Hi, the city's parks and public-order department is going out to tender for driverless patrol and information robots on wheels, and I want us to bid. They can't staff evening rounds. The robot should go round parks and squares, watch what happens, stop for people, and show notices that can be read from both sides of the path. Plan on 100 a year.

It shares paths and service lifts with the public: 1.2 m clear door, 2.1 m headroom, 2.1 m deep. The tail lift on their vans allows 320 kg. It must turn round on a 6.5 m path without shunting or scuffing the paving, reach 10 km/h, and stop from its own top speed within 3.5 m on the level. It also has to start and park on a 10° ramp, and keep all four wheels down when one is on a 40 mm step. The tender fixes 48 V, 1.5 kW of drive, IP44 and 3 hours of running. Two displays per robot come from the city's framework contract: 39 inch, 12.5 kg, glass 508 wide and 942 high over its top tab, VESA 200 with M6. People will sit and stand on anything they can reach, so allow for an 80 kg adult. If it dies, a warden must be able to push and steer it away without tools. The city's own electricians must reach fuses and computer within ten minutes with hand tools, because the tender scores repair.

Aim for a works cost under €35,000 and no more than €80,000 of tooling in total, since we may win only one year. We have the usual shop: lathes and mills, a press brake, welding, a paint booth, an assembly hall. Around us are foundries, moulders, thermoformers, gear cutters, laser and tube shops, heat treaters, printers, extruders and board makers.

# The design

## What the path and the tender ask

I size drive, steering and brakes at the 320 kg limit (3,140 N), on tyres of 236 mm radius.

- **Ramp:** 3,140 × sin 10° × 0.236 = 129 N m at the driven wheels.
- **Steering at a standstill:** each front tyre carries about 785 N, 83 mm outside its kingpin; with a contact patch some 42 mm in radius, the friction acts at about 93 mm. With a friction of 0.8, both need 2 × 0.8 × 785 × 0.093 = 117 N m.
- **Step:** 40 mm across the 766 mm track twists the chassis by 3°.
- **Adult on a bumper end:** 800 N.

## Four choices that shape the robot

| Question | Chosen | Loses | Why |
|---|---|---|---|
| Turning | Steered front wheels, driven rear axle | Skid steering | On a 1 m wheelbase the tyres would scrub sideways with up to 0.8 × 3,140 × 0.5 = 1,250 N m, which marks paving |
| Uneven ground | Front beam rocking on a centre pin | Beam fixed in roll | The rear axle alone (about 240 N m a degree, estimated) would shift 3 × 240 / 0.766 = 940 N, more than a wheel carries |
| Stopping | Four hydraulic discs | The motor's spring brake alone | 160 N m gives 2.1 m/s², or 3.2 m from 13 km/h, leaving under 0.1 s for reaction |
| Skin | Vacuum-formed ABS | Injection moulding | A steel tool for a side panel 1.1 m high would consume the tooling budget |

## The driven rear axle

A 1.5 kW, 3,000 rpm motor drives two spur stages, 18:78 and 17:79, or 20.1:1. That gives 149 rpm, 13 km/h, 90 N m rated and 225 N m peak. The differential is rated at 250 N m. The ramp therefore needs more than rated torque: at 320 kg, rated torque holds only about 7°.

Spur gears let a dead robot be pushed, which a self-locking worm would prevent. At peak, the 17-tooth pinion carries 225 / 0.079 = 2,850 N, or about 240 MPa at the tooth root (20 mm face, module 2, form factor 0.30). It is cut on a hardened 42CrMo4 shaft.

## Steering and the rocking beam

A worm-geared servo turns an 18-tooth pinion on a rack. The worm is reversible, again for pushing. Peak torque of 39 N m gives 39 / 0.018 = 2,170 N at the rack. At full lock the effective levers are 57 mm at the inner wheel and 109 at the outer, so the rack needs 58.5 / 0.057 + 58.5 / 0.109 = 1,560 N. Rated torque gives about 110 N m straight ahead, so turning at a standstill is peak duty.

Rack travel of ±44 mm turns the wheels 29° inside and 23° outside.

The beam rocks ±4.2° against two rubber buffers, 56 mm between the wheels. On the bump stops, two dampers at (2,000 + 648) N, with levers of 333 and 270 mm, load each wheel with 3.3 kN. I estimate 245 MPa in the upper fork lug, above the yield of S235, so beam and lugs are S355. A test must confirm it.

The springs carry 4 × 360 × 333 / 270 = 1,780 N at ride height. With roughly 100 kg of axles and wheels, that suits a 280 kg robot and leaves room for growth. At 250 kg it stands about 5 mm high.

## Stopping, parking and being pushed

An electric cylinder pushes a tandem master cylinder with 1 kN, 26 bar on its 22 mm bore. I expect 120 N m at each front wheel and 32 at each rear, or 304 / 0.236 / 320 = 4.0 m/s². The motor's 8 N m spring brake parks it: 8 × 20.1 = 160 N m against 129.

Pressure edges on both bumpers, two rear stop buttons and one above the front screen trip a safety relay. It removes drive and steering torque and applies the discs. One key-locked handle under the right skirt releases all three holding brakes through Bowden cables.

## Bumpers and ledge as seats

The bumper hoop is 30 × 30 × 2 tube. An adult on its free end puts 800 × 0.252 = 202 N m on the section beside the arm (108 MPa), plus 110 N m of twist (35 MPa shear): about 125 MPa combined. An open channel of the same size would see some 960 MPa of shear from the twist.

Under each display ledge, a 10 mm ABS bearer spans 307 mm between steel ribs. With 800 N in the middle it sees 21 MPa.

## Displays, sight and skin

A steel tower carries the displays back to back, with M6 screws on 200 mm centres; their middle is 1,110 mm up. The roof lidar looks over the ball camera, whose top is 50 mm below the lidar's window. It stands on an aluminium mast, not on the ABS, which moves. A second lidar scans ahead at 402 mm; ultrasonic sensors cover both ends.

Front and rear share their forms, so nine tools make all 16 formed shells. Forming gives one wall, nominally 3 mm and thinner where it is drawn deep, and no bosses, so ABS posts with brass inserts are bonded on. ABS grows 2.7 mm a metre more than steel in 35 K. Each side panel is fixed at its ledge, and slots above allow 4 mm each way.

| Pieces | Material | Process |
|---|---|---|
| Chassis, tower, bumpers | S235 tube and sheet | Sawn, laser cut, bent, welded, coated |
| Front beam, fork lugs | S355 | Sawn or laser cut, welded; lugs reamed afterwards |
| Shells | ABS, 3 mm | Vacuum formed, routed, painted; the flat battery doors are laser cut |
| Sensor pods, lidar shelf, board cover | PA12 | Powder sintered, no tools |
| Aprons, shelves, ducts | Aluminium 5052 | Laser cut, ducts folded |
| Gear case halves | Aluminium 6061 | Milled from plate; no pattern to pay for |
| Separate gears | 16MnCr5 | Hobbed, case hardened, ground |
| Spindles, half shafts, rack | 42CrMo4 | Turned; rack teeth milled; rack and half shafts hardened locally and ground |
| Knuckles, hubs | C45 | Milled; turned |
| Brake discs | Stainless 420 | Laser cut, hardened, ground |

Motors, differential, wheels, dampers, calipers, battery, sensors and electronics are bought; the control board is our own.

## Power and leads

The 48 V, 40 Ah pack lies low between the axles and slides out through the left door. Over 3 hours it allows 1,920 / 3 = 640 W. Displays, computer, sensors, lamps and sound add up to about 385 W, or some 430 W with converter losses, leaving about 210 W for drive, steering, relays and brake coils.

Leads and brake hoses rise through gripping entries in the decks and aprons. Those to the moving axles hang in free bows.

## Assembly and repair

1. Weld the frames; build both axles on the bench and hang them.
2. Fit wheels, aprons, battery, power units and bumpers.
3. Bolt on the tower with its shelves, then the displays.
4. Fit side panels, nose, tail, quarter panels and doors.
5. Fit tower front, roof, lidar, rear cover and hoods.

The 12 and 24 V fuses and the computer sit behind the rear cover, and the 48 V fuses on the deck under the rear hood. The rear hood comes off first, so access takes eight screws. The drive motor unbolts without opening the gear case.

## Check against the brief

None of the changes still called for below is in the model that follows; all of them hold up its release, for each protects people or the electrics.

| Target | Verdict |
|---|---|
| 1.2 m door, 2.1 m high and deep | Met: 998 wide, 1,907 high, 1,840 long; about 1,040 wide over the tyres at full lock |
| 320 kg | 250 kg estimated; to be weighed |
| Turn on 6.5 m | Met: 5.7 m over the bumpers, steering while it rolls; turning the wheels at a standstill would scuff |
| 10 km/h | Met: 13 km/h |
| Stop in 3.5 m | 2.8 m calculated, with 0.3 s of actuator travel; to be tested. Down a 10° ramp it is about 5 m, for it gains 0.5 m/s before the discs bite |
| 10° ramp | Torque suffices to start and park; grip to be tested |
| 40 mm step | Travel met, 56 mm; wheel loads to be tested |
| 48 V, 1.5 kW | Met: 48 V pack, motor rated at 1.5 kW |
| IP44 | To be tested; covers the bay above the decks, and units below are bought sealed, except that the charging socket, battery plug, pressure edges, tail and signal lamps and range sensors still need a rating in their specification |
| 3 hours | To be tested, also in the cold and with an aged pack, since the sum spends all 40 Ah; the 210 W left over is meant for walking pace, not for hours at top speed |
| City's displays | Met: each side has a bay for glass of 508 × 942 mm, and M6 screws on 200 mm centres |
| Stop for people | Not met: people trip the relay only by touch or a button, until the changes called for in the last trade-off are in |
| 80 kg adult | Sums hold for the bumper, 125 of 235 MPa, and for a short sit on the middle of a cool ledge, 21 of about 40 MPa; both to be tested, the ledge also hot and under lasting load; not shown for the ledge's outer ends, hoods, nose and tail, which have no bearer under their 3 mm wall. They need bearers on steel supports that take 800 N; weight and room over the electrics have to be worked out |
| Push without tools | Not met: the key-locked handle lifts all three brakes from 3 s after the key switch is turned off (until then the actuator presses the discs on again), but the effort of pushing and of steering back through the worm is unproven and has to be tested. Nothing yet turns the wheels by hand, and on the ramp the freed robot pulls with 545 N: it needs a push bar, kept on board, that steers them and puts the brakes on when let go; its linkage has to be worked out |
| Ten-minute access | Eight screws; to be timed |
| 100 a year, €35,000, €80,000 tooling | Not costed: pieces and tools have to be priced before release; shared forms, printed pods, milled cases and welded tube serve it |

Trade-offs, of which the second and the last still need a change:

- The parking brake acts through an open differential, so both rear tyres need grip. In park the actuator therefore keeps all four discs on as well, with its holding brake; how long the pressure lasts in the cold has to be tested.
- The discs need 24 V; without it only the spring brake would remain, with 2.1 m/s² instead of 4.0. A capacitor buffer on the front deck therefore feeds the actuator for one full stop. The longest, down a 10° ramp, takes 0.3 + 4.1 / 2.3 = 2.1 s, or 120 W × 2.1 s = 250 J; the buffer holds 500 J, to allow for cold and age. Its contact trips the relay when the actuator's own fused lead goes dead, and it switches off after 3 s, so that the handle can free the discs. When all 24 V fails, the spring brake bites at once too: with the rear discs it asks (160 + 64) / 0.236 = 950 N of tyres that carry only about 1,570 − 320 × 4.0 × 0.64 = 750 N, with the centre of gravity some 0.64 m up. They then lock, and the tail may swing out. The same threatens in an emergency stop from top speed, for the relay drops the spring brake after 1 s, while stopping takes 1.2 s on the level and 2.1 s down the ramp. So the relay's delay must outlast the longest stop, and the buffer must also hold the spring brake off until the robot stands; its wiring and energy have to be worked out. A stop on the buffer alone has to be tested.
- The tower is tall. I estimate that a wheel lifts at 0.6 g, so the controller holds bends to 0.25 g, or 2.2 m/s at full lock.
- With stop buttons at the rear only, a person in front would have just the pressure edge, so a third button sits above the front screen, 1.47 m up. The edge acts on touch, with up to 2.8 m still to run on the level and about 5 m down a 10° ramp, so the second lidar must become a scanner, safety-rated for outdoors, that trips the relay; its field must grow with the speed, and the speed stay within what the field covers. Scan height, room in the nose and price have to be worked out. It sees nothing behind: reversing needs a second scanner, or a speed low enough for the rear edge alone.

design.py (build123d, millimetres) builds the pieces and their assembly, and ends with product, the parts list, where each made piece names the folder of its shop programs. Part 1 of 6:

FILE: design.py
"""Wheeled patrol and service robot. The nose points to -Y, the robot's left is +X."""
import math
from collections import defaultdict, namedtuple
from functools import cache
from itertools import product as grid

from build123d import *


# ---- Axes
WHEELBASE, TRACK, TYRE_R, TYRE_W = 1000, 766, 236, 120
AXLE_Y, AXLE_Z = WHEELBASE / 2, TYRE_R

# ---- Skin: the same front and rear, left and right
WALL, GAP, SEAM, GLUE = 3, 2, 2.5, 0.1
SKIRT_X, SKIRT_Z, WAIST_Z, DOOR_Y, NOSE_Y, NOSE_Z = 425, 200, 562, 158, 582, 288
# Height, half length, half width, fullness across, fullness along
BODY_ROWS = [(150, 950, SKIRT_X, 3, 10), (400, 950, SKIRT_X, 3, 10), (520, 915, SKIRT_X, 3, 9.5), (570, 883, SKIRT_X, 3, 9),
             (620, 838, 421, 2.9, 8), (665, 790, 408, 2.9, 7.2), (710, 722, 387, 2.8, 6.2), (742, 650, 370, 2.7, 5.4),
             (780, 577, 348, 2.5, 4.9), (840, 506, 318, 2.3, 4.5), (920, 460, 300, 2.2, 4), (1000, 433, 295, 2.2, 3.6),
             (1100, 411, 291, 2.2, 3.6), (1210, 399, 287, 2.2, 3.6), (1720, 399, 287, 2.2, 3.6)]
FLARE_X, ARCH_R, FLARE_R = 450, 287, 314
# The bay in each side that holds the display: its back, half length, floor, and the splay of its ends and floor
BAY_X, BAY_Y, LEDGE_Z, BAY_SPLAY, LEDGE_FALL, BAY_CORNER, BAY_COVE, CREST_R = 228, 284, 618, 42, 8, 55, 24, 11
STRIP_Y, FASCIA_FOOT, FASCIA_KNEE, FASCIA_BROW = -817, (-836, 366), (-805, 560), [(-778, 644), (-700, 760)]
FASCIA_EDGE_R = 5.5
FASCIA_LEAN = math.degrees(math.atan2(FASCIA_KNEE[0] - FASCIA_FOOT[0], FASCIA_KNEE[1] - FASCIA_FOOT[1]))
# Seams of the front left quarter; each run of three points is an arc
HOOD_TOP = [(0, -433, 1002), (97, -424, 993), (187, -394, 965), (220, -372, 944), (248, -347, 920)]
HOOD_SIDE = [HOOD_TOP[-1], (262, -352, 880), (278, -366, 844), (301, -413, 803), (330, -456, 754), (339, -545, 725), (319, -610, 716)]
HOOD_FOOT = [HOOD_SIDE[-1], (292, -624, 722), (258, -635, 727), (140, -649, 737), (0, -654, 740)]
TOWER_SEAM = [(229, -307, 1547), (229, -307, 1240), (230, -312, 1140), (233, -326, 1040), (238, -336, 980), HOOD_TOP[-1]]
NOSE_SEAM = [HOOD_SIDE[-1], (358, -597, 692), (390, -580, 660)]
WAIST_SEAM = [NOSE_SEAM[-1], (409, -555, 630), (420, -515, 598), (424, -460, 572), (SKIRT_X, -390, WAIST_Z)]
HOOD_TILT, HOOD_RIM, TOWER_RIM_Y, TOWER_CORNER_RISE = 45, 857, 307, 6
TAPE_W, TAPE_T, TAPE_SQUEEZE, NOSE_TAPE_W = 25, 5, 1.5, 20  # foam tape behind the seams

# ---- Roof. Station along Y, height of the crown, height at the side edge
ROOF_ROWS = [(0, 1696, 1679), (120, 1684, 1664), (240, 1641, 1617), (330, 1596, 1560), (400, 1544, 1505), (440, 1505, 1468)]
# A shoulder rises on each side of the middle band, from the antennas' wells. At each station: its distance from the middle, and its height
SHOULDER_ROWS, SHOULDER_BLENDS = [(182, 11), (170, 12), (128, 9), (100, 0), (100, 0), (100, 0)], (60, 130)
ROOF_X, ROOF_Y, ROOF_CORNER, ROOF_Z, ROOF_EDGE_R, ROOF_DRAFT = 241, 405, (304, 35), 1519, 12, 3
GABLE = [(-352, ROOF_Z - 1), (-290, 1562), (-220, 1609), (0, 1656), (220, 1609), (290, 1562), (352, ROOF_Z - 1)]
# Foam strip under the roof's rim, and the top edges of the tower's and the side's panels that press into it (Y, Z)
ROOF_SEAL_W, ROOF_SEAL_H, ROOF_SQUEEZE = 15, 12, 3
PANEL_TOPS = [(STRIP_Y, ROOF_Z - GAP), (GABLE[0][0], ROOF_Z - GAP), (-TOWER_RIM_Y, 1545), *((y, z + GAP) for y, z in GABLE[2:4])]
ANTENNA_Y, WELL, WELL_Z = 257, (176, 124, 46), 1585
LIDAR_Y, BALL_Y, PEDESTAL_D, COLLAR_D, PEDESTAL_WAIST, PEDESTAL_DRAFT, PEDESTAL_LUGS = 76, -78, 155, 157, 100, 3, (136, 26)
LIDAR_Z, BALL_Z, COLLAR_Z, CAMERA_DECK_Z, ANTENNA_Z = 1830, 1745, 1714, 1666, 1644

# ---- What the skin carries. The rear and the right side repeat the front and the left
DISPLAY_W, DISPLAY_H, DISPLAY_Z, DISPLAY_TAB, VESA = 508, 916, 1110, (84, 26), 200
SCREEN_W, SCREEN_H, SCREEN_Z, SCREEN_POST_X = 224, 208, 1314, 60
EYE, GABLE_EYE_Z, STOP_BUTTON, KEY_SWITCH, BACK_OFF = (0, -416, 1074), 1618, (90, -390, 1270), (0, -399, 1270), (0, -399, 1220)
FRONT_STOP = 0, -399, 1466  # above the front screen
GABLE_SLOT_Y, SLOT_W, LOUVRE_W = 92, 5, 4
GABLE_SLOTS = [(s * GABLE_SLOT_Y, 1588 + 16 * k, 54) for s in (1, -1) for k in range(4)]
LOUVRES = [(s * (a + b) / 2, 735 - 14.5 * k, b - a) for s in (1, -1) for k in range(6) for a, b in ((307, 327 + 3.5 * k), (343 + 3.5 * k, 365 + 7 * k))]
HOOD_SCREWS, ROOF_SCREW = [(288, -578, 739), (220, -394, 905)], (196, -312, 1583)
STRIP_SCREWS, STRIP_SCREW_Z = (-302, 0, 302), 312
SKIRT_SCREW_Z, DOOR_SCREW_Y, QUARTER_SCREW_Y = (218, 505), 145, 172
INSERT_X, INSERT_Z, INSERT_STEP, INSERT_DEPTH, INSERT_DRAFT, INSERT_FLANGE = 336, (422, 452, 541), (100, 136), 20, 30, 10
LAMP, SIGNAL, POD, RANGER = (236, 491), (234, 403), (217, 612), (115, 324)
LAMP_DIP = 3  # below the horizon, so that the middle of the beam meets the road 9 m ahead
POD_Y, CORNER_POD = -804, (407, -681, 616)
PORT_W, PORT_Z, LOW_LIDAR_Y = 88, (352, 424), -834
PLATE_W, PLATE_H, PLATE_Y, PLATE_Z, PLATE_HOLES = 212, 84, -817, 583, (96, 33)
PLATE_T, PLATE_SCREWS = 1.5, list(grid(*((v, -v) for v in PLATE_HOLES)))
BUMPER_X, BUMPER_Y, BUMPER_Z, BUMPER_R, BUMPER_END_Y, HOOP, HOOP_WALL, EDGE_CAP = 473, 894, 265, 143, 742, 30, 2, 12

# ---- Chassis and tower frames
TUBE, SMALL_TUBE, TUBE_WALL, SHEET, LUG = 40, 30, 2, 3, 4
RAIL_X, RAIL_Z, END_Y, END_POST_Z, POST_Y, POST_FOOT, SILL_Z, LOW_Z, END_CROSS_Z = 180, 540, 720, (290, 620), 170, 150, 180, 250, 325
RAIL_TOP, RAIL_SIDE, CARRIER_Z = RAIL_Z + TUBE / 2, RAIL_X + TUBE / 2, END_CROSS_Z + TUBE / 2
DECK_X, DECK_Y, DECK_Z, BUMPER_BOLT_Z, NOSE_BOSS_Z = 245, (318, 698), RAIL_TOP + SHEET, (368, 408), 598
TOWER_X, TOWER_Y, TOWER_TOP, FOOT_T, FOOT_BOLT = 165, 270, 1530, 6, 32
ROOF_PLATE_Z, QUARTER_BOSS = TOWER_TOP + SHEET, (DECK_X - 3, -560, 590)
SIDE_RUNG_Z, CROSS_RUNG_Z, TOWER_BOSS_Z = (DISPLAY_Z - VESA / 2, DISPLAY_Z + VESA / 2), (838, SCREEN_Z), (1260, 1470)
GABLE_BOSS, LEDGE_BOSS_X, BOSS_D, STAY_D, PAD = (174, 165, 1592), 340, 22, 16, 2
# Against the welded steel, a shell has 2 of play each way at every screw from outside, and slides in a slot at every far boss: ABS grows 2.7 more a metre in 35 K
FLOAT_HOLE, STRIP_HOLE, WIDE_WASHER, LARGE_WASHER, SLIDE_SLOT, SLIDE_PLAY = 9, 10, (5.3, 15, 2), (6.4, 18, 1.6), (17, 12), 0.3
WING_BOSS, CORNER_BOSS = (QUARTER_BOSS[0], -538, 698), (TOWER_X + 10, -352, 975)
RIB_X, RIB_Y, RIB_Z, RIB_T, RIB_SCREW_X, RIB_SCREW_Z = 185, 266, (700, 1515), 6, 201, (930, 1145, 1360)
APRON_T, APRON_LAP, APRON_GAP, APRON_SQUEEZE, APRON_SLOT, APRON_ENTRY = 1, 19, 4, 1.5, (64, 18), (70, -757)
APRON_EDGE = [(418, -480), (415.5, -580), (408, -660), (390, -733), (355, -797)]
APRON_LEADS = {"port": (-18, 7), "range": (-4, 4), "signal": (8, 4), "lamp": (20, 4)}
BEARER_T, BEARER_X, BEARER_Y = 10, (10, 182), 280
MIDDLE_DECK_Y, CABLE_SLOT, ENTRY_Y, WELL_DRAIN, ROOF_RIB_X = 222, (230, 30), 255, (36, -300), 46
CUP_DRAIN = -WELL_DRAIN[0], WELL_DRAIN[1]
COVER_SCREWS, COVER_RUNG_Z = [(120, -382, SCREEN_Z), (111, -408, 1039)], SIDE_RUNG_Z[0]
# Leads and hoses that pass each deck: X and diameter
AXLE_LEADS = {"left hose": (-54, 6), "right hose": (-70, 6), "safety edge": (48, 4), "encoder": (90, 4)}
DECK_LEADS = {"front": {**AXLE_LEADS, "motor": (70, 7), "release": (20, 5)},
              "rear": {**AXLE_LEADS, "motor": (76, 14), "parking brake": (100, 5), "plus": (0, 9), "minus": (16, 9), "minus bar": (-16, 5), "CAN": (-32, 4), "release": (-90, 4)}}
SHELF, SHELF_SCREW_Y, SHELF_VENT, MOUNT_H, HARNESS_Y, HATCH = (350, 496), 215, (100, -58, 96, 50), 15, 205, (118, 183)
FAN_X, FAN_PITCH, FAN_BORE, FAN_T = 116, 105, 114, 25
RELEASE_AT, RELEASE_BOX, RELEASE_STROKE, RELEASE_BOLTS = (-380, POST_Y - 24, 180), (48, 28, 80), 30, (-20, -60)

# ---- Suspension, steering and wheel ends
PIVOT_Y, PIVOT_Z, ARM, ARM_WALL, ARM_ENDS, BUMP = 230, 172, (30, 40), 3, (25, 100), 32
TRAILING_H, TRAILING_ENDS, EYE_L, RUBBER_BUSH_D, TRAILING_EYE_D = 60, (33, 40), 34, 45, 50
BUFFER_X, BUFFER, BUFFER_PRELOAD, BUFFER_SEAT_T, DAMPER_TOP, BUMP_STOP = 122, (70, 45), 2, 6, 184, (34, 34)
PIVOT_BUSH_D, PIVOT_FLANGE_D, PIVOT_FLANGE_T = 20, 28, 2.5
EYE_PLAY = 0.5  # of a bush's sleeve between its two welded lugs, until the bolt draws them onto it
ROCKER_PIN_L, ROCKER_D, BOLSTER_SLEEVE, HANGER_T = 160, 35, (24, 34), 6
BOLSTER_Y, ROCKER_L = (ROCKER_PIN_L - BOLSTER_SLEEVE[1]) / 2, ROCKER_PIN_L - 2 * BOLSTER_SLEEVE[1] - 4.6
DAMPER_Y, DAMPER_Z, DAMPER_LENGTH, SPRING_SEAT = AXLE_Y + BOLSTER_Y, 210, 270, 36
BEAM, KING_X, FORK_T, KNUCKLE_H, KNUCKLE_FACE, LEVER_T = (528, 40, 60), 300, 10, 55.4, 22, 16
BEAM_MITRE, FORK_STEEL = 35, "structural steel S355"
LEVER, RACK_EYE, RACK_D, RACK_MODULE, RACK_TEETH, STEER_TEETH, STEER_RANGE = (-32, 105), 140, 22, 2, 18, 18, 140
RACK_TRAVEL, RACK_PLAY, RACK_BUSH_D, BOOT_SEAT, COLLAR_L = 44, 0.08, 34, (38, 8), 32
RACK_PITCH_LINE = RACK_D / 2 - RACK_MODULE
PINION_Y = LEVER[1] - RACK_PITCH_LINE - RACK_MODULE * STEER_TEETH / 2
TIE_LENGTH, ROD_END, HOUSING_X, HOUSING_Z = KING_X + LEVER[0] - RACK_EYE, 43, 38, 26
HOUSING_BOLTS, STEER_BOLTS = (-15, 15), [(s * 30, PINION_Y + y) for s in (1, -1) for y in (2, -28)]
END_X, CALIPER_T, END_BOLTS, CALIPER_BOLTS = KING_X + KNUCKLE_FACE, 6, list(grid((25, -25), (18, -18))), [(30, 84), (-30, 84)]
DISC_X, DISC_T, DISC_D, DISC_PCD, HUB_X, HUB_FLANGE, WHEEL_PCD, WHEEL_T, SHAFT_END_X = 354, 4, 190, 67, 415, 12, 100, 11, 440
BEARINGS = {"6204": (20, 47, 14), "6203": (17, 40, 12), "6001": (12, 28, 8), "6006": (30, 55, 13)}
SLIDING_BEARINGS = {6006: (3.5, 40, 76), 6001: (2.4, 9, 13)}  # radius of the balls' track, grams of the inner and the outer ring
SPACER, STUD_KNURL, STUD_PITCH, LEAD_IN, EDGE_BREAK = DISC_X - END_X, 13, 1.5, 0.5, 0.5

# ---- Rear reducer: (module, pinion's teeth, wheel's teeth) of each stage, 20.1 : 1 in all
FIRST, FINAL, CASE_TILT, BACKLASH, PRESS, END_FLOAT = (1.5, 18, 78), (2, 17, 79), 20, 0.12, 0.025, 0.3
COUNTER_AT = FINAL[0] * (FINAL[1] + FINAL[2]) / 2
MOTOR_AT = COUNTER_AT + FIRST[0] * (FIRST[1] + FIRST[2]) / 2
CASE_ROOM, CASE_HALF, CASE_RADII, CASE_FLANGE, AXLE_PCD, MOTOR_PCD, CROWN_PCD, AXLE_TUBE = 36, 54, (84, 52), 10, 86, 128, 86, (45, 4)

ALONG_X, ALONG_Y = Plane.YZ, Plane.XZ
HOOD_VIEW = Plane.XY.rotated((HOOD_TILT, 0, 0))
SEAM_VIEW = Plane((0, 0, 0), x_dir=(3, 5, 0), z_dir=(5, -3, 3))
FASCIA = Plane((0, *FASCIA_FOOT), x_dir=(1, 0, 0), z_dir=Vector(0, -1, 0).rotate(Axis.X, -FASCIA_LEAN))
LEDGE = Plane((BAY_X, 0, LEDGE_Z), z_dir=Vector(0, 0, 1).rotate(Axis.Y, LEDGE_FALL))
BEARER = Plane(LEDGE.offset(-WALL - GLUE - BEARER_T).origin, x_dir=Vector(1, 0, 0).rotate(Axis.Y, LEDGE_FALL), z_dir=LEDGE.z_dir)
LOW = (Align.CENTER, Align.CENTER, Align.MIN)
SIDES, UP, DOWN = (1, -1), (0, 0, 1), (0, 0, -1)
STEEL, SHAFT, GEAR, ALU, ALU_SHEET = "mild steel S235", "alloy steel 42CrMo4", "case-hardening steel 16MnCr5", "aluminium 6061-T6", "aluminium 5052-H32"
WHITE, GREY, GREEN, BLACK, DARK = "#e9e9e7 paint", "#4c4c4e paint", "#35cfa0 paint", "black paint", "blackened steel"
PITCH = {3: 0.5, 4: 0.7, 5: 0.8, 6: 1.0, 8: 1.25, 10: 1.5, 12: 1.75, 16: 2.0}
CORE = {3: 2.5, 4: 3.3, 5: 4.2, 6: 5.0, 8: 6.8, 10: 8.5, 12: 10.2, 16: 14.0}
CLEAR = {3: 3.4, 4: 4.5, 5: 5.5, 6: 6.6, 8: 9, 10: 11}
CLINCH, CLINCH_SHANK = {3: (4.2, 6.3, 1.5), 4: (5.4, 7.9, 2), 6: (8.8, 11, 4.1)}, 2.2  # self-clinching nuts: hole, diameter and height of the body
CASE_PIN, MAST_PIN = (6, 16, 8), (4, 12, 7)  # locating pins: diameter, length, and how deep they are pressed in
PIN_FIT = 0.02  # a diamond pin's shank is so much over the reamed hole, and its head so much under
RIVET_NUT_D, RIVET_NUT_HEAD, GROMMET_D, NIPPLE_D, NIPPLE_L = 6, 0.8, 22, 10, 20


# ======== Features that many pieces share

PIECES = {}
Bore = namedtuple("Bore", "at along d depth kind", defaults=["plain"])  # kind: plain, reamed, tapped (all through), blind (tapped), socket (blind), dowel (blind, reamed) or clinch (for a nut of thread d)


def female(holes):
    return [{"male": False, "d": h.d, "pitch": PITCH[h.d], "from": Vector(h.at), "to": Vector(h.at) + Vector(h.along) * h.depth} for h in holes if h.kind in ("tapped", "blind")]


def thread(d, start, end, male=True, pitch=None):
    return {"male": male, "d": d, "pitch": pitch or PITCH[d], "from": start, "to": end}


def made(name, material, finish, **more):
    PIECES[name] = {"folder": name.lower().replace(" ", "_"), "material": material, "finish": finish, **more}
    return cache


def bought(name, what, finish, grams, material=None, **more):
    PIECES[name] = {"bought": what, "finish": finish, "grams": grams, **({"material": material} if material else {}), **more}
    return cache


def block(x0, x1, y0, y1, z0, z1):
    return Solid.make_box(abs(x1 - x0), abs(y1 - y0), abs(z1 - z0), Plane((min(x0, x1), min(y0, y1), min(z0, z1))))


def rod(d, start, end):
    """A round bar between two points, or two heights on the Z axis."""
    a, b = (Vector(0, 0, p) if isinstance(p, (int, float)) else Vector(p) for p in (start, end))
    return Solid.make_cylinder(d / 2, (b - a).length, Plane(a, z_dir=b - a))


def drill(holes):
    """Cuts holes into the part that is being built."""
    cutters = []
    for at, along, d, depth, kind in holes:
        at, along = Vector(at), Vector(along)
        cutter = rod(CLINCH[d][0] if kind == "clinch" else d, at, at + along * depth)
        if kind in ("socket", "dowel"):
            cutter += Solid.make_cone(d / 2, 0, 0.3 * d, Plane(at + along * depth, z_dir=along))
        cutters.append(cutter + rod(CORE[d], at, at + along * (depth + 4 * PITCH[d])) if kind == "blind" else cutter)
    add(cutters, mode=Mode.SUBTRACT)


def lead_in(d, mouth, along):
    """The chamfer at the mouth of a milled seat."""
    return Solid.make_cone(d / 2 + LEAD_IN, d / 2 - LEAD_IN, 2 * LEAD_IN, Plane(mouth, z_dir=along))


def through(points, d, top, kind="plain", depth=None):
    return [Bore((x, y, top), DOWN, d, depth or top, kind) for x, y in points]


def circle_of(d, count=4, start=45, centre=(0, 0)):
    return [(centre[0] + d / 2 * math.cos(a), centre[1] + d / 2 * math.sin(a)) for a in (math.radians(start + 360 * k / count) for k in range(count))]


def stepped(start, *steps, edge=0.5, bore=False):
    """A turned contour (diameter, z) from steps (diameter, z where it ends), with a lead-in chamfer on each edge."""
    points, way = [], 1 if bore else -1
    for k, (d, end) in enumerate(steps):
        before, after = (not 0 <= j < len(steps) or (steps[j][0] - d) * way > 2.9 * edge for j in (k - 1, k + 1))
        points += [(d + 2 * edge * way, start), (d, start + edge)] if before else [(d, start)]
        points += [(d, end - edge), (d + 2 * edge * way, end)] if after else [(d, end)]
        start = end
    return points


def half_section(outside, inside=None):
    inside = inside or [(0, outside[0][1]), (0, outside[-1][1])]
    return Face(Wire.make_polygon([(d / 2, 0, z) for d, z in outside + inside[::-1]]))


def turned(outside, inside=None, holes=()):
    with BuildPart() as part:
        revolve(half_section(outside, inside), Axis.Z)
        if holes:
            drill(holes)
    return part.part


def box_tube(w, h, wall, length, holes=()):
    """A sawn hollow section along Z, about its middle."""
    with BuildPart() as part:
        with BuildSketch():
            RectangleRounded(w, h, 1.5 * wall)
            RectangleRounded(w - 2 * wall, h - 2 * wall, 0.5 * wall, mode=Mode.SUBTRACT)
        extrude(amount=length / 2, both=True)
        if holes:
            drill(holes)
    return part.part


def rounded(corners, radius):
    with BuildSketch() as sketch:
        Polygon(*corners, align=None)
        fillet(sketch.vertices(), radius)
    face = sketch.face()
    return face if face.normal_at().Z > 0 else -face


def window(x, y, w, h, radius):
    return rounded([(x - w / 2, y - h / 2), (x + w / 2, y - h / 2), (x + w / 2, y + h / 2), (x - w / 2, y + h / 2)], radius)


def slot(x, y, length, width, turn=0):
    with BuildSketch() as sketch:
        with Locations((x, y)):
            SlotOverall(length, width, turn)
    return sketch.face()


def plate(corners, radius, thickness, holes=(), windows=()):
    """A flat laser-cut piece on Z = 0."""
    with BuildPart() as part:
        extrude(rounded(corners, radius), thickness)
        for face in windows:
            extrude(face, thickness, mode=Mode.SUBTRACT)
        if holes:
            drill(holes)
    return part.part


def corners_of(x0, x1, y0, y1):
    return [(x0, y0), (x1, y0), (x1, y1), (x0, y1)]


def gear_face(module, teeth, z=0):
    """Involute teeth of 20 degrees; the first points along X."""
    pitch, angle = module * teeth / 2, math.radians(20)
    base, root, tip = pitch * math.cos(angle), pitch - 1.25 * module, pitch + module
    involute = lambda a: math.tan(a) - a
    half = lambda r: (math.pi * module / 2 - BACKLASH) / (2 * pitch) + involute(angle) - involute(math.acos(min(base / r, 1)))
    low, edges = max(base, root), []
    for k in range(teeth):
        point = lambda r, side, n=k: (r * math.cos(math.tau * n / teeth + side * half(r)), r * math.sin(math.tau * n / teeth + side * half(r)), z)
        for side in SIDES:
            edges.append(Edge.make_three_point_arc(*(point(r, side) for r in (low, (low + tip) / 2, tip))))
            edges += [Edge.make_line(point(root, side), point(low, side))] if low > root else []
        edges += [Edge.make_three_point_arc(point(tip, -1), point(tip, 0), point(tip, 1)), Edge.make_line(point(root, 1), point(root, -1, k + 1))]
    return Face(Wire(edges))


def keyway(width, reach, z0, z1):
    return block(0, reach, -width / 2, width / 2, z0, z1)


def keyseat(width, length, floor, z):
    """The pocket of a DIN 6885 key on the +X side of a shaft along Z."""
    return prism(Plane((0, 0, z), x_dir=UP, z_dir=(1, 0, 0)), slot(0, 0, length, width), floor, floor + width)


# ======== Forms of the skin. Each takes a wall: 0 gives the outside, WALL the forming tool.

def even(rows, count):
    """Rows at even steps, on curves that pass through the given ones without overshoot."""
    steps = [math.dist(a[:2], b[:2]) for a, b in zip(rows, rows[1:])]
    rates = [[(v - u) / h for u, v in zip(a, b)] for a, b, h in zip(rows, rows[1:], steps)]
    slopes = [rates[0], *([2 * p * q / (p + q) if p * q > 0 else 0 for p, q in zip(a, b)] for a, b in zip(rates, rates[1:])), rates[-1]]
    for i in range(count):
        s, k = i * sum(steps) / (count - 1), 0
        while k < len(steps) - 1 and s > steps[k]:
            s, k = s - steps[k], k + 1
        t, h = s / steps[k], steps[k]
        yield [(1 + 2 * t) * (1 - t) ** 2 * a + t * (1 - t) ** 2 * h * p + t * t * (3 - 2 * t) * b + t * t * (t - 1) * h * q
               for a, b, p, q in zip(rows[k], rows[k + 1], slopes[k], slopes[k + 1])]


def ring(z, length, width, across, along, count=48):
    """Points of one level section, a superellipse, from the middle of the tail."""
    points = []
    for k in range(count):
        u, v, low, high = -math.sin(math.tau * k / count), math.cos(math.tau * k / count), 0.5, 1.5
        for _ in range(40):
            r = (low + high) / 2
            low, high = (r, high) if abs(r * u) ** across + abs(r * v) ** along < 1 else (low, r)
        points.append(Vector(width * r * u, length * r * v, z))
    return points


def lofted(rings, wall):
    """A smooth solid through rings of points, set in by wall."""
    wires, last = [], len(rings) - 1
    for i, points in enumerate(rings):
        moved = []
        for k, p in enumerate(points):
            out = (points[(k + 1) % len(points)] - points[k - 1]).cross(rings[min(i + 1, last)][k] - rings[max(i - 1, 0)][k]).normalized()
            moved.append(p - (out if 0 < i < last else Vector(out.X, out.Y) / (1 - out.Z ** 2)) * wall)
        wires.append(Wire([Edge.make_spline(moved, periodic=True, parameters=list(range(len(moved) + 1)))]))
    return Solid.make_loft(wires)


@cache
def skin(wall):
    return lofted([ring(*row) for row in even(BODY_ROWS, 34)], wall)


@cache
def outer_face(form, wall):
    curved = form(wall).faces().filter_by(GeomType.BSPLINE)
    return max(curved, key=lambda face: math.prod(tuple(face.bounding_box(optimal=False).size)[:2]))


@cache
def spot(near, wall=0, form=skin):
    """The place on a form that lies nearest to a point, as a plane that looks outward."""
    face = outer_face(form, wall)
    out = face.normal_at(near)
    point = min((p for p, _ in face.find_intersection_points(Axis(near, out))), key=lambda p: (p - Vector(near)).length)
    return Plane(point, x_dir=Vector(0, 0, 1).cross(out), z_dir=out)


@cache
def flare(wall):
    """The bulge round the front left wheel; it turns outward at its lip, so that the cut at FLARE_X leaves a blunt edge."""
    with BuildPart() as part:
        with BuildSketch(Plane((0, -AXLE_Y, AXLE_Z), x_dir=(1, 0, 0), z_dir=(0, 1, 0))):
            with BuildLine():
                lip = ThreePointArc((SKIRT_X + 5, FLARE_R - 2), (FLARE_X - 7, FLARE_R - 11), (FLARE_X - 0.5, ARCH_R + 5))
                Polyline(lip @ 1, lip @ 1 + (18, -9), (FLARE_X + 30, -20), (330, -20), (330, (lip @ 0 - (lip % 0) * 100 / (lip % 0).X).Y), lip @ 0)
            make_face()
            if wall:
                offset(amount=-wall)
            Rectangle(2000, 500, align=(Align.CENTER, Align.MIN), mode=Mode.INTERSECT)
        revolve(axis=Axis((0, -AXLE_Y, AXLE_Z), (1, 0, 0)))
    return part.solid()


@cache
def nose_form(wall):
    with BuildPart() as part:
        add([skin(wall), flare(wall), flare(wall).mirror(Plane.YZ)])
        with BuildSketch(ALONG_X):
            with BuildLine():
                brow = ThreePointArc(FASCIA_KNEE, *FASCIA_BROW)
                Polyline(brow @ 1, (40 - NOSE_Y + 2 * wall, 900), (40 - NOSE_Y + 2 * wall, NOSE_Z - 70), (STRIP_Y, NOSE_Z - 20),
                         (STRIP_Y, FASCIA_FOOT[1] - 16), FASCIA_FOOT, FASCIA_KNEE)
            make_face()
            fillet(vertices().sort_by(Axis.X)[0], 2 * WALL)
            if wall:
                offset(amount=-wall, kind=Kind.INTERSECTION)
        extrude(amount=600, both=True, mode=Mode.INTERSECT)
        outer = part.faces().filter_by(GeomType.BSPLINE).sort_by(SortBy.AREA)[-1]
        fillet([e for e in outer.edges() if (e @ 0.5).Y < -690 and abs((e @ 0.5).X) < 400], FASCIA_EDGE_R - wall)
    return part.solid()


@cache
def side_form(wall):
    """The left side with its bay."""
    splay = math.radians(BAY_SPLAY)
    with BuildPart() as bay:
        half = [(BAY_X + depth, BAY_Y + depth * math.tan(splay) + wall / math.cos(splay)) for depth in (-wall, 260)]
        with BuildSketch(Plane.XY.offset(500)):
            Polygon(*[(x, -y) for x, y in half], *half[::-1], align=None)
        extrude(amount=1300)
        split(bisect_by=LEDGE.offset(-wall))
        fillet([e for e in bay.edges() if e.center().Z < 700 and e.bounding_box().size.X > 100], BAY_CORNER + wall)
        fillet([e for e in bay.faces().sort_by(Axis.X)[0].edges() if e.center().Z < 1700], BAY_COVE + wall)
    with BuildPart() as part:
        add(skin(wall))
        add(bay.part, mode=Mode.SUBTRACT)
        outer = part.faces().sort_by(SortBy.AREA)[-1]
        fillet([e for e in outer.edges() if (e @ 0.5).X > 200 and 500 < (e @ 0.5).Z < BODY_ROWS[-1][0] - 1], CREST_R - wall)
        add(block(170 - wall, 500, -1000, 1000, 500 - wall, 1700 + wall), mode=Mode.INTERSECT)
    return part.solid()


@cache
def roof_form(wall):
    with BuildPart() as dome:
        half = [a + b for a, b in zip(ROOF_ROWS, SHOULDER_ROWS)]
        swell = lambda out: math.cos(math.pi / 2 * min(abs(out) / SHOULDER_BLENDS[out > 0], 1)) ** 2
        arch = [[Vector(x, y, crown - (crown - side) * (x / ROOF_X) ** 2 + rise * swell(abs(x) - ridge)) for x in range(-270, 271, 18)]
                for y, crown, side, ridge, rise in even(across(half[1:]) + half, 21)]
        for i, points in enumerate(arch):
            slope = [(arch[:i + 2][-1][k] - arch[max(i - 1, 0)][k]).cross(points[:k + 2][-1] - points[max(k - 1, 0)]).normalized() for k in range(len(points))]
            with BuildSketch(ALONG_Y.offset(-points[0].Y)):
                with BuildLine():
                    top = Edge.make_spline([(p.X, p.Z - wall / abs(n.Z)) for p, n in zip(points, slope)], parameters=list(range(len(points))))
                    add(top)
                    Polyline(top @ 1, (270, 1400), (-270, 1400), top @ 0)
                make_face()
        loft()
    with BuildPart() as part:
        for z in (ROOF_Z - 70, 1720):
            with BuildSketch(Plane.XY.offset(z)):
                with BuildLine():
                    for s in SIDES:
                        ThreePointArc((-ROOF_X, s * ROOF_CORNER[0]), (0, s * ROOF_Y), (ROOF_X, s * ROOF_CORNER[0]))
                        Line((s * ROOF_X, -ROOF_CORNER[0]), (s * ROOF_X, ROOF_CORNER[0]))
                make_face()
                fillet(vertices(), ROOF_CORNER[1])
                offset(amount=(1570 - z) * math.tan(math.radians(ROOF_DRAFT)) - wall)
        loft(ruled=True)
        add(dome.part, mode=Mode.INTERSECT)
        fillet(part.faces().sort_by(Axis.Z)[-1].edges(), ROOF_EDGE_R - wall)
        for s in SIDES:
            with BuildSketch(Plane((0, s * ANTENNA_Y, WELL_Z - wall))):
                RectangleRounded(WELL[0] + 1.6 * wall, WELL[1] + 1.6 * wall, WELL[2] + 0.8 * wall)
            extrude(amount=120, taper=-12, mode=Mode.SUBTRACT)
        fillet([e for w in part.faces().sort_by(Axis.Z)[-1].inner_wires() for e in w.edges()], 7 - wall)
        fillet(part.edges().filter_by_position(Axis.Z, WELL_Z - wall - 0.01, WELL_Z - wall + 0.01), 4 + wall)
    return part.solid()


# ======== Trim lines, as the router sees them

def across(points):
    return [(-p[0], *p[1:]) for p in reversed(points)]


def seen(view, points):
    """Seam points laid on the inside of the skin, in the coordinates of a view."""
    return [tuple(view.to_local_coords(spot(p, WALL).origin))[:2] for p in points]


def outline(*runs, inset=0):
    """A face inside runs of points that follow one another: two points are a line, more are arcs."""
    points = [Vector(p) for run in runs for p in run[:-1]]
    turn = math.copysign(1, sum(a.cross(b).Z for a, b in zip(points, points[1:] + points[:1])))
    moved = []
    for before, p, after in zip(points[-1:] + points, points, points[1:] + points[:1]):
        a, b = (Vector(0, 0, turn).cross(way).normalized() for way in (p - before, after - p))
        moved.append(p + (a + b) * (inset / (1 + a.dot(b))))
    moved, edges, k = moved + moved[:1], [], 0
    for run in runs:
        edges += [Edge.make_line(*moved[k:k + 2])] if len(run) == 2 else [Edge.make_three_point_arc(*moved[i:i + 3]) for i in range(k, k + len(run) - 1, 2)]
        k += len(run) - 1
    return Face(Wire(edges))


def prism(view, face, start=-2000, end=2000):
    return Solid.extrude(view.offset(start) * face, view.z_dir * (end - start))


@cache
def hood_outline(grow=0):
    half = [seen(HOOD_VIEW, run) for run in (HOOD_TOP, HOOD_SIDE, HOOD_FOOT)]
    half[1] = [(x + rim, y) for (x, y), rim in zip(half[1], (0, -0.5, 1, 4, 0.5, -1, 0))]
    return outline(*half, *map(across, half[::-1]), inset=GAP / 2 - grow)


@cache
def tower_outline():
    foot, side = seen(ALONG_Y, HOOD_TOP), seen(ALONG_Y, TOWER_SEAM)[::-1]
    rim, eave = [(x + 8, z + rise) for (x, z), rise in zip(side[-2:], (0, TOWER_CORNER_RISE))], (176, ROOF_Z + 0.5)
    half = [foot, side[:-2] + rim[:1], rim, [rim[1], (205, ROOF_Z + 13), eave]]
    return outline(*half, [eave, across([eave])[0]], *map(across, half[::-1]), inset=SEAM)


@cache
def side_outline():
    half = [seen(ALONG_X, run) for run in (TOWER_SEAM[:2], TOWER_SEAM[1:], HOOD_SIDE, NOSE_SEAM, WAIST_SEAM)]
    gable = [half[0][0], *((y, z + (3 if abs(y) < 250 else -3)) for y, z in GABLE[1:-1]), across(half[0])[-1]]
    return outline(*half, [half[-1][-1], across(half[-1])[0]], *map(across, half[::-1]), gable[::-1], inset=GAP / 2)


@cache
def nose_top_cut():
    half = [seen(Plane.XY, run) for run in (HOOD_FOOT[::-1], NOSE_SEAM)]
    half.append([half[-1][-1], (SKIRT_X + 60, 60 - NOSE_Y)])
    return outline(*half, [half[-1][-1], across(half[-1])[0]], *map(across, half[::-1]), inset=-SEAM)


@cache
def quarter_top_cut():
    seam = seen(ALONG_X, WAIST_SEAM)
    corners = [seam[-1], (30 - DOOR_Y, WAIST_Z), (30 - DOOR_Y, 720), (-NOSE_Y - 40, 720), seam[0]]
    return outline(seam, *zip(corners, corners[1:]), inset=-GAP / 2)


def on_fascia(x, z):
    """A place on the flat of the fascia, in its own plane."""
    return x, (z - FASCIA_FOOT[1]) / math.cos(math.radians(FASCIA_LEAN))


@cache
def insert_outline():
    foot, step, top = INSERT_Z
    half = [(INSERT_STEP[0], step), (INSERT_STEP[1], foot), (INSERT_X, foot), (INSERT_X, top)]
    return rounded([on_fascia(*p) for p in half + across(half)], 30)


@cache
def insert_window():
    foot, step, top = INSERT_Z
    half = [(INSERT_STEP[0], step - 1), (INSERT_STEP[1], foot - 1), (INSERT_X + 1, foot - 1), (INSERT_X + 1, top)]
    return rounded(half + across(half), 30)


@cache
def display_outline(grow=0, rise=0):
    w, low, top, tab = DISPLAY_W / 2 + grow, DISPLAY_Z - DISPLAY_H / 2 - grow, DISPLAY_Z + DISPLAY_H / 2 + grow + rise, DISPLAY_TAB[0] / 2 + grow
    half = [(w, low), (w, top), (tab, top), (tab, top + DISPLAY_TAB[1])]
    return rounded(half + across(half), 12)


def display_window():
    """Its gap is wider at the top, which comes down as the panel shrinks in the cold."""
    return display_outline(GAP / 2, GAP)


@cache
def pedestal_outline(grow=0):
    with BuildSketch() as sketch:
        for y, d in ((LIDAR_Y, PEDESTAL_D), (BALL_Y, COLLAR_D)):
            with Locations((0, y)):
                Circle(d / 2 + grow)
        Rectangle(PEDESTAL_WAIST + 2 * grow, 100)
        fillet([v for v in sketch.vertices() if abs(v.Y) < 40], 2)
    return sketch.face()


@cache
def brow(wall):
    """All that lies behind the fascia."""
    with BuildPart() as part:
        with BuildSketch(ALONG_X):
            with BuildLine():
                arc = ThreePointArc(FASCIA_KNEE, *FASCIA_BROW)
                Polyline(arc @ 1, (-600, FASCIA_FOOT[1]), FASCIA_FOOT, FASCIA_KNEE)
            make_face()
            offset(amount=-wall, kind=Kind.INTERSECTION)
        extrude(amount=400, both=True)
    return part.solid()


def flipped(plane, side):
    """The same place on the other side of the middle, if side is -1."""
    turn = lambda v: Vector(v.X * side, v.Y, v.Z)
    return Plane(turn(plane.origin), x_dir=turn(plane.x_dir) * side, z_dir=turn(plane.z_dir))


def pierce(plane, d):
    return Bore(tuple(plane.origin + plane.z_dir * 3), tuple(-plane.z_dir), d, WALL + 7)


# ======== Formed shells

def hood_holes():
    return [pierce(Plane(HOOD_VIEW.location.inverse() * flipped(spot(p), s).location), FLOAT_HOLE) for p in HOOD_SCREWS for s in SIDES]


@made("Hood", "ABS", WHITE)
def make_hood():  # as it lies on its tool
    with BuildPart() as part:
        add(HOOD_VIEW.to_local_coords(skin(0)))
        add(prism(Plane.XY, hood_outline(), HOOD_RIM), mode=Mode.INTERSECT)
        add(HOOD_VIEW.to_local_coords(skin(WALL)), mode=Mode.SUBTRACT)
        drill(hood_holes())
    return part.part


@cache
def tower_panel():
    with BuildPart() as part:
        add(skin(0))
        add(prism(ALONG_Y, tower_outline(), TOWER_RIM_Y), mode=Mode.INTERSECT)
        add(skin(WALL), mode=Mode.SUBTRACT)
    return part.part


def control_spots():
    """Both rear stop buttons, the key switch and the back-off button."""
    return [*(flipped(spot(STOP_BUTTON), s) for s in SIDES), spot(KEY_SWITCH), spot(BACK_OFF)]


def cover_spots():
    return [flipped(spot(p), s) for p in COVER_SCREWS for s in SIDES]


def tower_holes(rear=False):
    fittings = [pierce(place, 22.5) for place in control_spots()] + [pierce(place, FLOAT_HOLE) for place in cover_spots()]
    return [pierce(spot(EYE), 20)] + (fittings if rear else [pierce(spot(FRONT_STOP), 22.5)])


def screen_window(inset=0):
    return window(0, SCREEN_Z, SCREEN_W + GAP - 2 * inset, SCREEN_H + GAP - 2 * inset, max(13 - inset, 8.5))


@made("Tower front", "ABS", WHITE)
def make_tower_front():
    with BuildPart() as part:
        add(tower_panel())
        add(prism(ALONG_Y, screen_window()), mode=Mode.SUBTRACT)
        drill(tower_holes())
    return part.part


@made("Tower rear", "ABS", WHITE)
def make_tower_rear():  # the service cover of fuses, safety relay, control board and computer, with 22 mm holes for buttons and key switch
    with BuildPart() as part:
        add(tower_panel())
        drill(tower_holes(rear=True))
    return part.part


SIDE_HOLES = [Bore((BAY_X + 1, 0, GABLE_EYE_Z), (-1, 0, 0), 18.5, WALL + 3)]


def side_slots(rows, cutter):
    return [slot(y, z, length, cutter + 0.2) for y, z, length in rows]


@made("Side panel", "ABS", WHITE)
def make_side_panel():
    with BuildPart() as part:
        add(side_form(0))
        add(prism(ALONG_X, side_outline(), BAY_X - 20), mode=Mode.INTERSECT)
        add(side_form(WALL), mode=Mode.SUBTRACT)
        depth = lambda face: BAY_X + max(abs(face.center().X) - BAY_Y, 0) / math.tan(math.radians(BAY_SPLAY))
        add([prism(ALONG_X, face, depth(face) - 32, depth(face) + 26) for face in [display_window(), *side_slots(GABLE_SLOTS, SLOT_W), *side_slots(LOUVRES, LOUVRE_W)]], mode=Mode.SUBTRACT)
        drill(SIDE_HOLES)
    return part.part


def nose_windows():
    notches = [window(s * (RAIL_SIDE + 3), NOSE_Z - 10, 38, 64, 14) for s in SIDES]
    return [insert_window(), window(0, sum(PORT_Z) / 2, PORT_W, PORT_Z[1] - PORT_Z[0], 6), *notches]


NOSE_HOLES = [Bore((x, FASCIA_FOOT[0], z), (0, 1, 0), d, 64) for x, z, d in [
    *((x, STRIP_SCREW_Z, STRIP_HOLE) for x in STRIP_SCREWS), *((s * x, z, d) for s in SIDES for (x, z), d in ((POD, 23), (RANGER, 25), (SIGNAL, 12)))]]
NOSE_HOLES += [Bore((s * PLATE_HOLES[0], PLATE_Y, PLATE_Z - PLATE_HOLES[1]), (0, 1, 0), 5, 20) for s in SIDES]
NOSE_HOLES += [Bore((s * CORNER_POD[0], *CORNER_POD[1:]), (-s, 0, 0), 23, 36) for s in SIDES]


@made("Nose", "ABS", GREY)
def make_nose():  # the tail is the same shell
    with BuildPart() as part:
        add(nose_form(0))
        add(block(-FLARE_X, FLARE_X, -900, -NOSE_Y, NOSE_Z, 900), mode=Mode.INTERSECT)
        add(nose_form(WALL), mode=Mode.SUBTRACT)
        add([prism(Plane.XY, nose_top_cut(), 600), *(prism(ALONG_Y, face, 780, 900) for face in nose_windows())], mode=Mode.SUBTRACT)
        drill(NOSE_HOLES)
    return part.part


def quarter_holes(side):
    return [Bore((side * (SKIRT_X + 1), -QUARTER_SCREW_Y, z), (-side, 0, 0), FLOAT_HOLE, WALL + 3) for z in SKIRT_SCREW_Z]


@made("Quarter panel left", "ABS", GREY)
def make_quarter_panel_left():  # front left and rear right
    with BuildPart() as part:
        add([skin(0), flare(0)])
        add(block(380, FLARE_X, GAP - NOSE_Y, -DOOR_Y - GAP, SKIRT_Z, 650), mode=Mode.INTERSECT)
        add([skin(WALL), flare(WALL)], mode=Mode.SUBTRACT)
        add(prism(ALONG_X, quarter_top_cut(), 0), mode=Mode.SUBTRACT)
        drill(quarter_holes(1))
    return part.part


@made("Quarter panel right", "ABS", GREY)
def make_quarter_panel_right():
    with BuildPart() as part:
        mirror(make_quarter_panel_left(), Plane.YZ)
    return part.part


@made("Battery door", "ABS", GREY)
def make_battery_door():  # the pack slides out through the left one
    return plate(corners_of(-DOOR_Y, DOOR_Y, SKIRT_Z, WAIST_Z - GAP / 2), 3, WALL, through(grid((DOOR_SCREW_Y, -DOOR_SCREW_Y), SKIRT_SCREW_Z), FLOAT_HOLE, WALL))


LAMP_STUD = 32
LAMP_FLOOR = Plane((0, on_fascia(*LAMP)[1], INSERT_DEPTH), x_dir=(1, 0, 0), z_dir=Vector(UP).rotate(Axis.X, -FASCIA_LEAN - LAMP_DIP))
INSERT_HOLES = [Bore(tuple(LAMP_FLOOR.from_local_coords((s * LAMP[0] + x, 0, WALL + 1))), tuple(-LAMP_FLOOR.z_dir), d, WALL + 3)
                for s in SIDES for x, d in ((-LAMP_STUD, CLEAR[5]), (0, 14), (LAMP_STUD, CLEAR[5]))]


@cache
def insert_form(wall):
    """The lamp recess seen from behind, standing on its flange; wall 0 is the side that shows.
    Its floor follows the fascia in the middle, and blends into a seat on each side that aims the lamp."""
    (inner, outer), middle, end = INSERT_STEP, INSERT_DEPTH + wall, INSERT_X + 20
    with BuildPart() as floor:
        for reach in (-80, 60):
            _, y, seat = LAMP_FLOOR.from_local_coords((0, reach, wall))
            with BuildSketch(ALONG_Y.offset(-y)):
                with BuildLine():
                    blend = [(inner, middle), ((inner + outer) / 2, middle), ((inner + outer) / 2, seat), (outer, seat)]
                    rim = [blend[-1], (end, seat), (end, -10)]
                    Line(blend[0], *across(blend[:1]))
                    Bezier(*blend)
                    Bezier(*across(blend))
                    Polyline(*rim, *across(rim))
                make_face()
        loft(ruled=True)
    with BuildPart() as part:
        with BuildSketch():
            add(insert_outline())
            if wall:
                offset(amount=wall / math.cos(math.radians(INSERT_DRAFT)))
        extrude(amount=2 * INSERT_DEPTH, taper=INSERT_DRAFT)
        add(floor.part, mode=Mode.INTERSECT)
        walls = [face for face in part.faces() if abs(face.normal_at().Z) < 0.7]
        fillet([e for face in walls for e in face.edges() if e.bounding_box().min.Z > 1], 6 + wall)
        rim, box = INSERT_FLANGE + (0 if wall else 10), insert_outline().bounding_box()
        add(block(box.min.X - rim, box.max.X + rim, box.min.Y - rim, box.max.Y + rim, 0 if wall else -40, wall))
    return part.solid()


def insert_flange():
    return Face(insert_outline().outer_wire().offset_2d(INSERT_FLANGE - 1))


@made("Lamp insert", "ABS", GREEN)
def make_lamp_insert():
    with BuildPart() as part:
        add(insert_form(WALL))
        add(prism(Plane.XY, insert_flange()), mode=Mode.INTERSECT)
        add(insert_form(0), mode=Mode.SUBTRACT)
        drill(INSERT_HOLES)
    return part.part


def gable_view(side):
    """The roof lies on the band of its other side while a gable is cut."""
    return Plane((0, 0, 0), x_dir=(0, side, 0), z_dir=Vector(side, 0, 0).rotate(Axis.Y, side * ROOF_DRAFT))


def gable_cut():
    arch = [tuple(gable_view(1).to_local_coords(Vector(ROOF_X - 3, y, z)))[:2] for y, z in GABLE]
    corners = [arch[-1], (arch[-1][0] + 70, arch[-1][1] - 50), (arch[0][0] - 70, arch[0][1] - 50), arch[0]]
    return outline(arch, *zip(corners, corners[1:]))


def roof_spots():
    return [Plane(turn * flipped(spot(ROOF_SCREW, 0, roof_form), s).location) for turn in (Rot(), Rot(Z=180)) for s in SIDES]

def roof_holes():  # each well has a grommet round its stem, and a drain
    wells = [pierce(Plane((s * x, s * y, WELL_Z)), d) for s in SIDES for (x, y), d in (((0, ANTENNA_Y), GROMMET_D), (WELL_DRAIN, NIPPLE_D))]
    return [pierce(p, FLOAT_HOLE) for p in roof_spots()] + wells


@made("Roof", "ABS", GREEN)
def make_roof():
    with BuildPart() as part:
        add(roof_form(0))
        add(block(-300, 300, -450, 450, ROOF_Z, 1750), mode=Mode.INTERSECT)
        add(roof_form(WALL), mode=Mode.SUBTRACT)
        add([*(prism(gable_view(s), gable_cut(), 60, 300) for s in SIDES), prism(Plane.XY, pedestal_outline(SEAM), 1600)], mode=Mode.SUBTRACT)
        drill(roof_holes())
    return part.part


CAMERA_BOLTS, LIDAR_WAY, BALL_WAY, PEDESTAL_FOOT, SEAT_D = circle_of(84, 3, 90), (0, LIDAR_Y + 34), 126, 1660, 88
PEDESTAL_WAYS = [(BALL_Y, COLLAR_Z, BALL_WAY), (LIDAR_Y, LIDAR_Z, SEAT_D + 1)]


@cache
def pedestal_form(wall):
    """The lidar's column and the ball camera's collar; their diameters hold at the roof's crown."""
    slope, foot = math.tan(math.radians(PEDESTAL_DRAFT)), PEDESTAL_FOOT - 70
    side = lambda d, z: (d / 2 + (ROOF_ROWS[0][1] - z) * slope, z)
    column = [side(PEDESTAL_D, foot), side(PEDESTAL_D, LIDAR_Z - 10), (60, LIDAR_Z - 10), (54, LIDAR_Z), (-20, LIDAR_Z), (-20, foot)]
    collar = [side(COLLAR_D, foot), side(COLLAR_D, COLLAR_Z), (-20, COLLAR_Z), (-20, foot)]
    bridge = [side(PEDESTAL_WAIST, foot), side(PEDESTAL_WAIST, COLLAR_Z - 1)]
    with BuildPart() as lugs:  # two of the four on the column's shoulder
        with BuildSketch():
            RectangleRounded(PEDESTAL_LUGS[0] - 2.1 * wall, PEDESTAL_LUGS[1] - 2.1 * wall, 10 - wall)
        extrude(amount=15 - wall, taper=18)
        fillet(lugs.edges().group_by(Axis.Z)[-1], 4 - wall)
    with BuildPart() as part:
        for y, corners in ((LIDAR_Y, column), (BALL_Y, collar), (0, bridge + across(bridge))):
            with BuildSketch(ALONG_Y.offset(-y)):
                add(rounded(corners, 6.5))
                if wall:
                    offset(amount=-wall)
                if y:
                    Rectangle(200, 4000, align=(Align.MIN, Align.CENTER), mode=Mode.INTERSECT)
            if y:
                revolve(axis=Axis((0, y, 0), UP))
            else:
                extrude(amount=40, both=True)
        with Locations(*(Location((0, LIDAR_Y, LIDAR_Z - 16), turn) for turn in (0, 90))):
            add(lugs.part)
    return part.solid()


@made("Pedestal", "ABS", GREEN)
def make_pedestal():  # the lidar's gasket presses it onto the rim of the lidar's seat
    with BuildPart() as part:
        add(pedestal_form(0))
        split(bisect_by=Plane.XY.offset(PEDESTAL_FOOT))
        add([pedestal_form(WALL), *(rod(d, (0, y, z - 5), (0, y, z)) for y, z, d in PEDESTAL_WAYS)], mode=Mode.SUBTRACT)
    return part.part


# ======== Fittings of the shells

@made("Sensor pod", "PA12", GREY)
def make_sensor_pod():
    with BuildPart() as part:
        with BuildSketch(Plane((0, POD_Y, POD[1]), x_dir=(1, 0, 0), z_dir=(0, 1, 0))):
            RectangleRounded(98, 42, 19)
        extrude(amount=34, taper=-5)
        fillet(part.faces().sort_by(Axis.Y)[0].edges(), 5)
        add([brow(-GLUE), rod(22.3, (0, POD_Y, POD[1]), (0, -700, POD[1]))], mode=Mode.SUBTRACT)
    return part.part


POD_HEEL = Plane(CORNER_POD, z_dir=Vector(UP).rotate(Axis.X, 31)).offset(-21)


@made("Corner pod left", "PA12", GREY)
def make_corner_pod_left():  # where its face runs into the shell, it ends in a blunt heel
    with BuildPart() as part:
        with BuildSketch(Plane(CORNER_POD, x_dir=(0, 1, 0), z_dir=(-1, 0, 0))):
            RectangleRounded(80, 44, 15)
        extrude(amount=60, taper=-5)
        fillet(part.faces().sort_by(Axis.X)[-1].edges(), 5)
        add([skin(0).translate((2 * GLUE, 0, 0)), rod(22.3, CORNER_POD, (300, *CORNER_POD[1:]))], mode=Mode.SUBTRACT)
        split(bisect_by=POD_HEEL)
    return part.part


@made("Corner pod right", "PA12", GREY)
def make_corner_pod_right():
    with BuildPart() as part:
        mirror(make_corner_pod_left(), Plane.YZ)
    return part.part


PORT_BOLTS, LOW_LIDAR_BOLTS = [(s * 22, -770) for s in SIDES], [(s * 20, -14) for s in SIDES]
PORT_FLOOR, LIMITER_D, LIMITER_L = CARRIER_Z + SHEET, 9, 8


@made("Lidar shelf", "PA12", GREY)
def make_lidar_shelf():
    r, under = PORT_W / 2 - 2, PORT_Z[0] + 2
    with BuildPart() as part:
        with BuildSketch(Plane((0, LOW_LIDAR_Y, under))):
            Circle(r)
            Rectangle(2 * r, 52, align=(Align.CENTER, Align.MIN))
        extrude(amount=34)
        add(block(-r, r, -800, -760, PORT_FLOOR, PORT_FLOOR + 8))
        add([rod(2 * r - 8, (0, LOW_LIDAR_Y, under + 8), (0, LOW_LIDAR_Y, under + 40)), block(4 - r, r - 4, LOW_LIDAR_Y, -770, under + 8, under + 40)], mode=Mode.SUBTRACT)
        seats = [(x, y + LOW_LIDAR_Y) for x, y in LOW_LIDAR_BOLTS]
        drill(through(PORT_BOLTS, LIMITER_D + 0.3, PORT_FLOOR + 8, depth=8) + through(seats, CLEAR[3], under + 8, depth=8) + through(seats, 7, under + 4, depth=4))
    return part.part


@made("Camera bezel", "PA12", WHITE)
def make_camera_bezel():
    with BuildPart() as part:
        with BuildSketch(spot(EYE).offset(-6)):
            Circle(29)
        extrude(amount=21, taper=14)
        fillet(part.edges().filter_by(GeomType.CIRCLE).sort_by(SortBy.RADIUS)[0], 9)
        add([skin(0).translate((0, -GLUE, 0)), rod(18.3, spot(EYE).offset(20).origin, spot(EYE).offset(-10).origin)], mode=Mode.SUBTRACT)
    return part.part


BOSS_HOLES = [Bore((0, 0, 0), UP, 7, 18, "socket")]  # for a brass M6 insert


def tower_boss_foot(side=1, z=TOWER_BOSS_Z[1]):
    return Plane((side * TOWER_X, -TOWER_Y - SMALL_TUBE / 2, z), x_dir=(side, 0, 0), z_dir=(0, -1, 0))


def nose_boss_foot(side=1):
    return Plane((side * RAIL_X, -END_Y - TUBE / 2, NOSE_BOSS_Z), x_dir=UP, z_dir=(0, -1, 0))


def ledge_boss_foot(end=1):
    return Plane((LEDGE_BOSS_X, end * POST_Y, RAIL_Z - SMALL_TUBE / 2 + TUBE))


def gable_boss_foot(end=1):
    return Plane((GABLE_BOSS[0] + LUG + SLIDE_PLAY / 2, end * GABLE_BOSS[1], GABLE_BOSS[2]), z_dir=(1, 0, 0))


def cross_boss_foot(place, side=1, end=1):
    """Of a boss that points to one side, turned so that its mitre meets the skin."""
    x, y, z = place
    _, out = max(outer_face(skin, WALL).find_intersection_points(Axis(place, (1, 0, 0))), key=lambda hit: hit[0].X)
    return Plane((side * x, end * y, z), x_dir=(0, end * out.Y, out.Z), z_dir=(side, 0, 0))


def boss_sizes(name):
    """Its length, and the mitre of the end that meets the shell."""
    foot, inside = {"Tower boss": lambda: (tower_boss_foot(), skin(WALL)), "Nose boss": lambda: (nose_boss_foot(), brow(WALL)),
                    "Quarter boss": lambda: (cross_boss_foot(QUARTER_BOSS), skin(WALL)),
                    "Wing boss": lambda: (cross_boss_foot(WING_BOSS), skin(WALL)), "Corner boss": lambda: (cross_boss_foot(CORNER_BOSS), skin(WALL)),
                    "Ledge boss": lambda: (ledge_boss_foot(), Face.make_rect(900, 900, BEARER)),
                    "Gable boss": lambda: (gable_boss_foot(), block(0, BAY_X - WALL, -BAY_Y, BAY_Y, TOWER_TOP, LIDAR_Z))}[name]()
    reach = lambda x, y=0: max(foot.to_local_coords(p).Z for p, _ in inside.find_intersection_points(Axis(foot.from_local_coords((x, y, 0)), foot.z_dir)))
    slope = (reach(BOSS_D / 2) - reach(-BOSS_D / 2)) / BOSS_D
    return round(min(reach(x, y) - slope * x for x, y in circle_of(BOSS_D, 8)) - GLUE / 2, 2), round(math.degrees(math.atan(slope)), 2)


def boss(name):
    """A post from a face of the frame to the inside of a shell, to which it is bonded while it is bolted to a fixture that copies the frame"""
    length, mitre = boss_sizes(name)
    with BuildPart() as part:
        Cylinder(BOSS_D / 2, length + 30, align=LOW)
        split(bisect_by=Plane((0, 0, length), z_dir=Vector(UP).rotate(Axis.Y, -mitre)), keep=Keep.BOTTOM)
        drill(BOSS_HOLES)
    return part.part


@made("Tower boss", "ABS", "white plastic")
def make_tower_boss():
    return boss("Tower boss")


@made("Nose boss", "ABS", "white plastic")
def make_nose_boss():
    return boss("Nose boss")


@made("Quarter boss", "ABS", "black plastic")
def make_quarter_boss():
    return boss("Quarter boss")


@made("Ledge boss", "ABS", "white plastic")
def make_ledge_boss():
    return boss("Ledge boss")


@made("Gable boss", "ABS", "white plastic")
def make_gable_boss():
    return boss("Gable boss")


@made("Wing boss", "ABS", "white plastic")
def make_wing_boss():
    return boss("Wing boss")


@made("Corner boss", "ABS", "white plastic")
def make_corner_boss():
    return boss("Corner boss")


@made("Panel rib", "ABS", "white plastic")
def make_panel_rib():  # bonded on edge behind the strip beside the display; its slots let the panel grow upward
    slots = [slot(RIB_SCREW_X, z, SLIDE_SLOT[0], LIMITER_D + 0.4, 90) for z in RIB_SCREW_Z]
    return plate(corners_of(RIB_X, BAY_X - WALL - GLUE, *RIB_Z), 3, RIB_T, windows=slots)


@made("Ledge bearer", "ABS", "white plastic")
def make_ledge_bearer():  # bonded under the ledge, it carries a sitter to the two ribs
    return plate(corners_of(*BEARER_X, -BEARER_Y, BEARER_Y), 12, BEARER_T)


@made("Ledge rib", STEEL, BLACK)
def make_ledge_rib():  # on the side of an outrigger
    inner, outer = (BEARER.from_local_coords((x, 0, 0)) for x in BEARER_X)
    return plate([(inner.X, RAIL_Z), (outer.X, RAIL_Z), (outer.X, outer.Z), (inner.X, inner.Z)], 3, SHEET)


def plate_spacer(z):
    with BuildPart() as part:
        with BuildSketch(Plane((0, PLATE_Y, z), z_dir=(0, 1, 0))):
            Circle(7)
            Circle(1.75, mode=Mode.SUBTRACT)
        extrude(amount=40)
        add(brow(-0.05), mode=Mode.SUBTRACT)
    return part.part


@made("Upper plate spacer", "PA12", GREY)
def make_upper_plate_spacer():
    return plate_spacer(PLATE_Z + PLATE_HOLES[1])


@made("Lower plate spacer", "PA12", GREY)
def make_lower_plate_spacer():
    return plate_spacer(PLATE_Z - PLATE_HOLES[1])


@made("Number plate", ALU_SHEET, "#1f55d0 paint")
def make_number_plate():
    return plate(corners_of(-PLATE_W / 2, PLATE_W / 2, -PLATE_H / 2, PLATE_H / 2), 4, PLATE_T, through(PLATE_SCREWS, 4.8, PLATE_T))
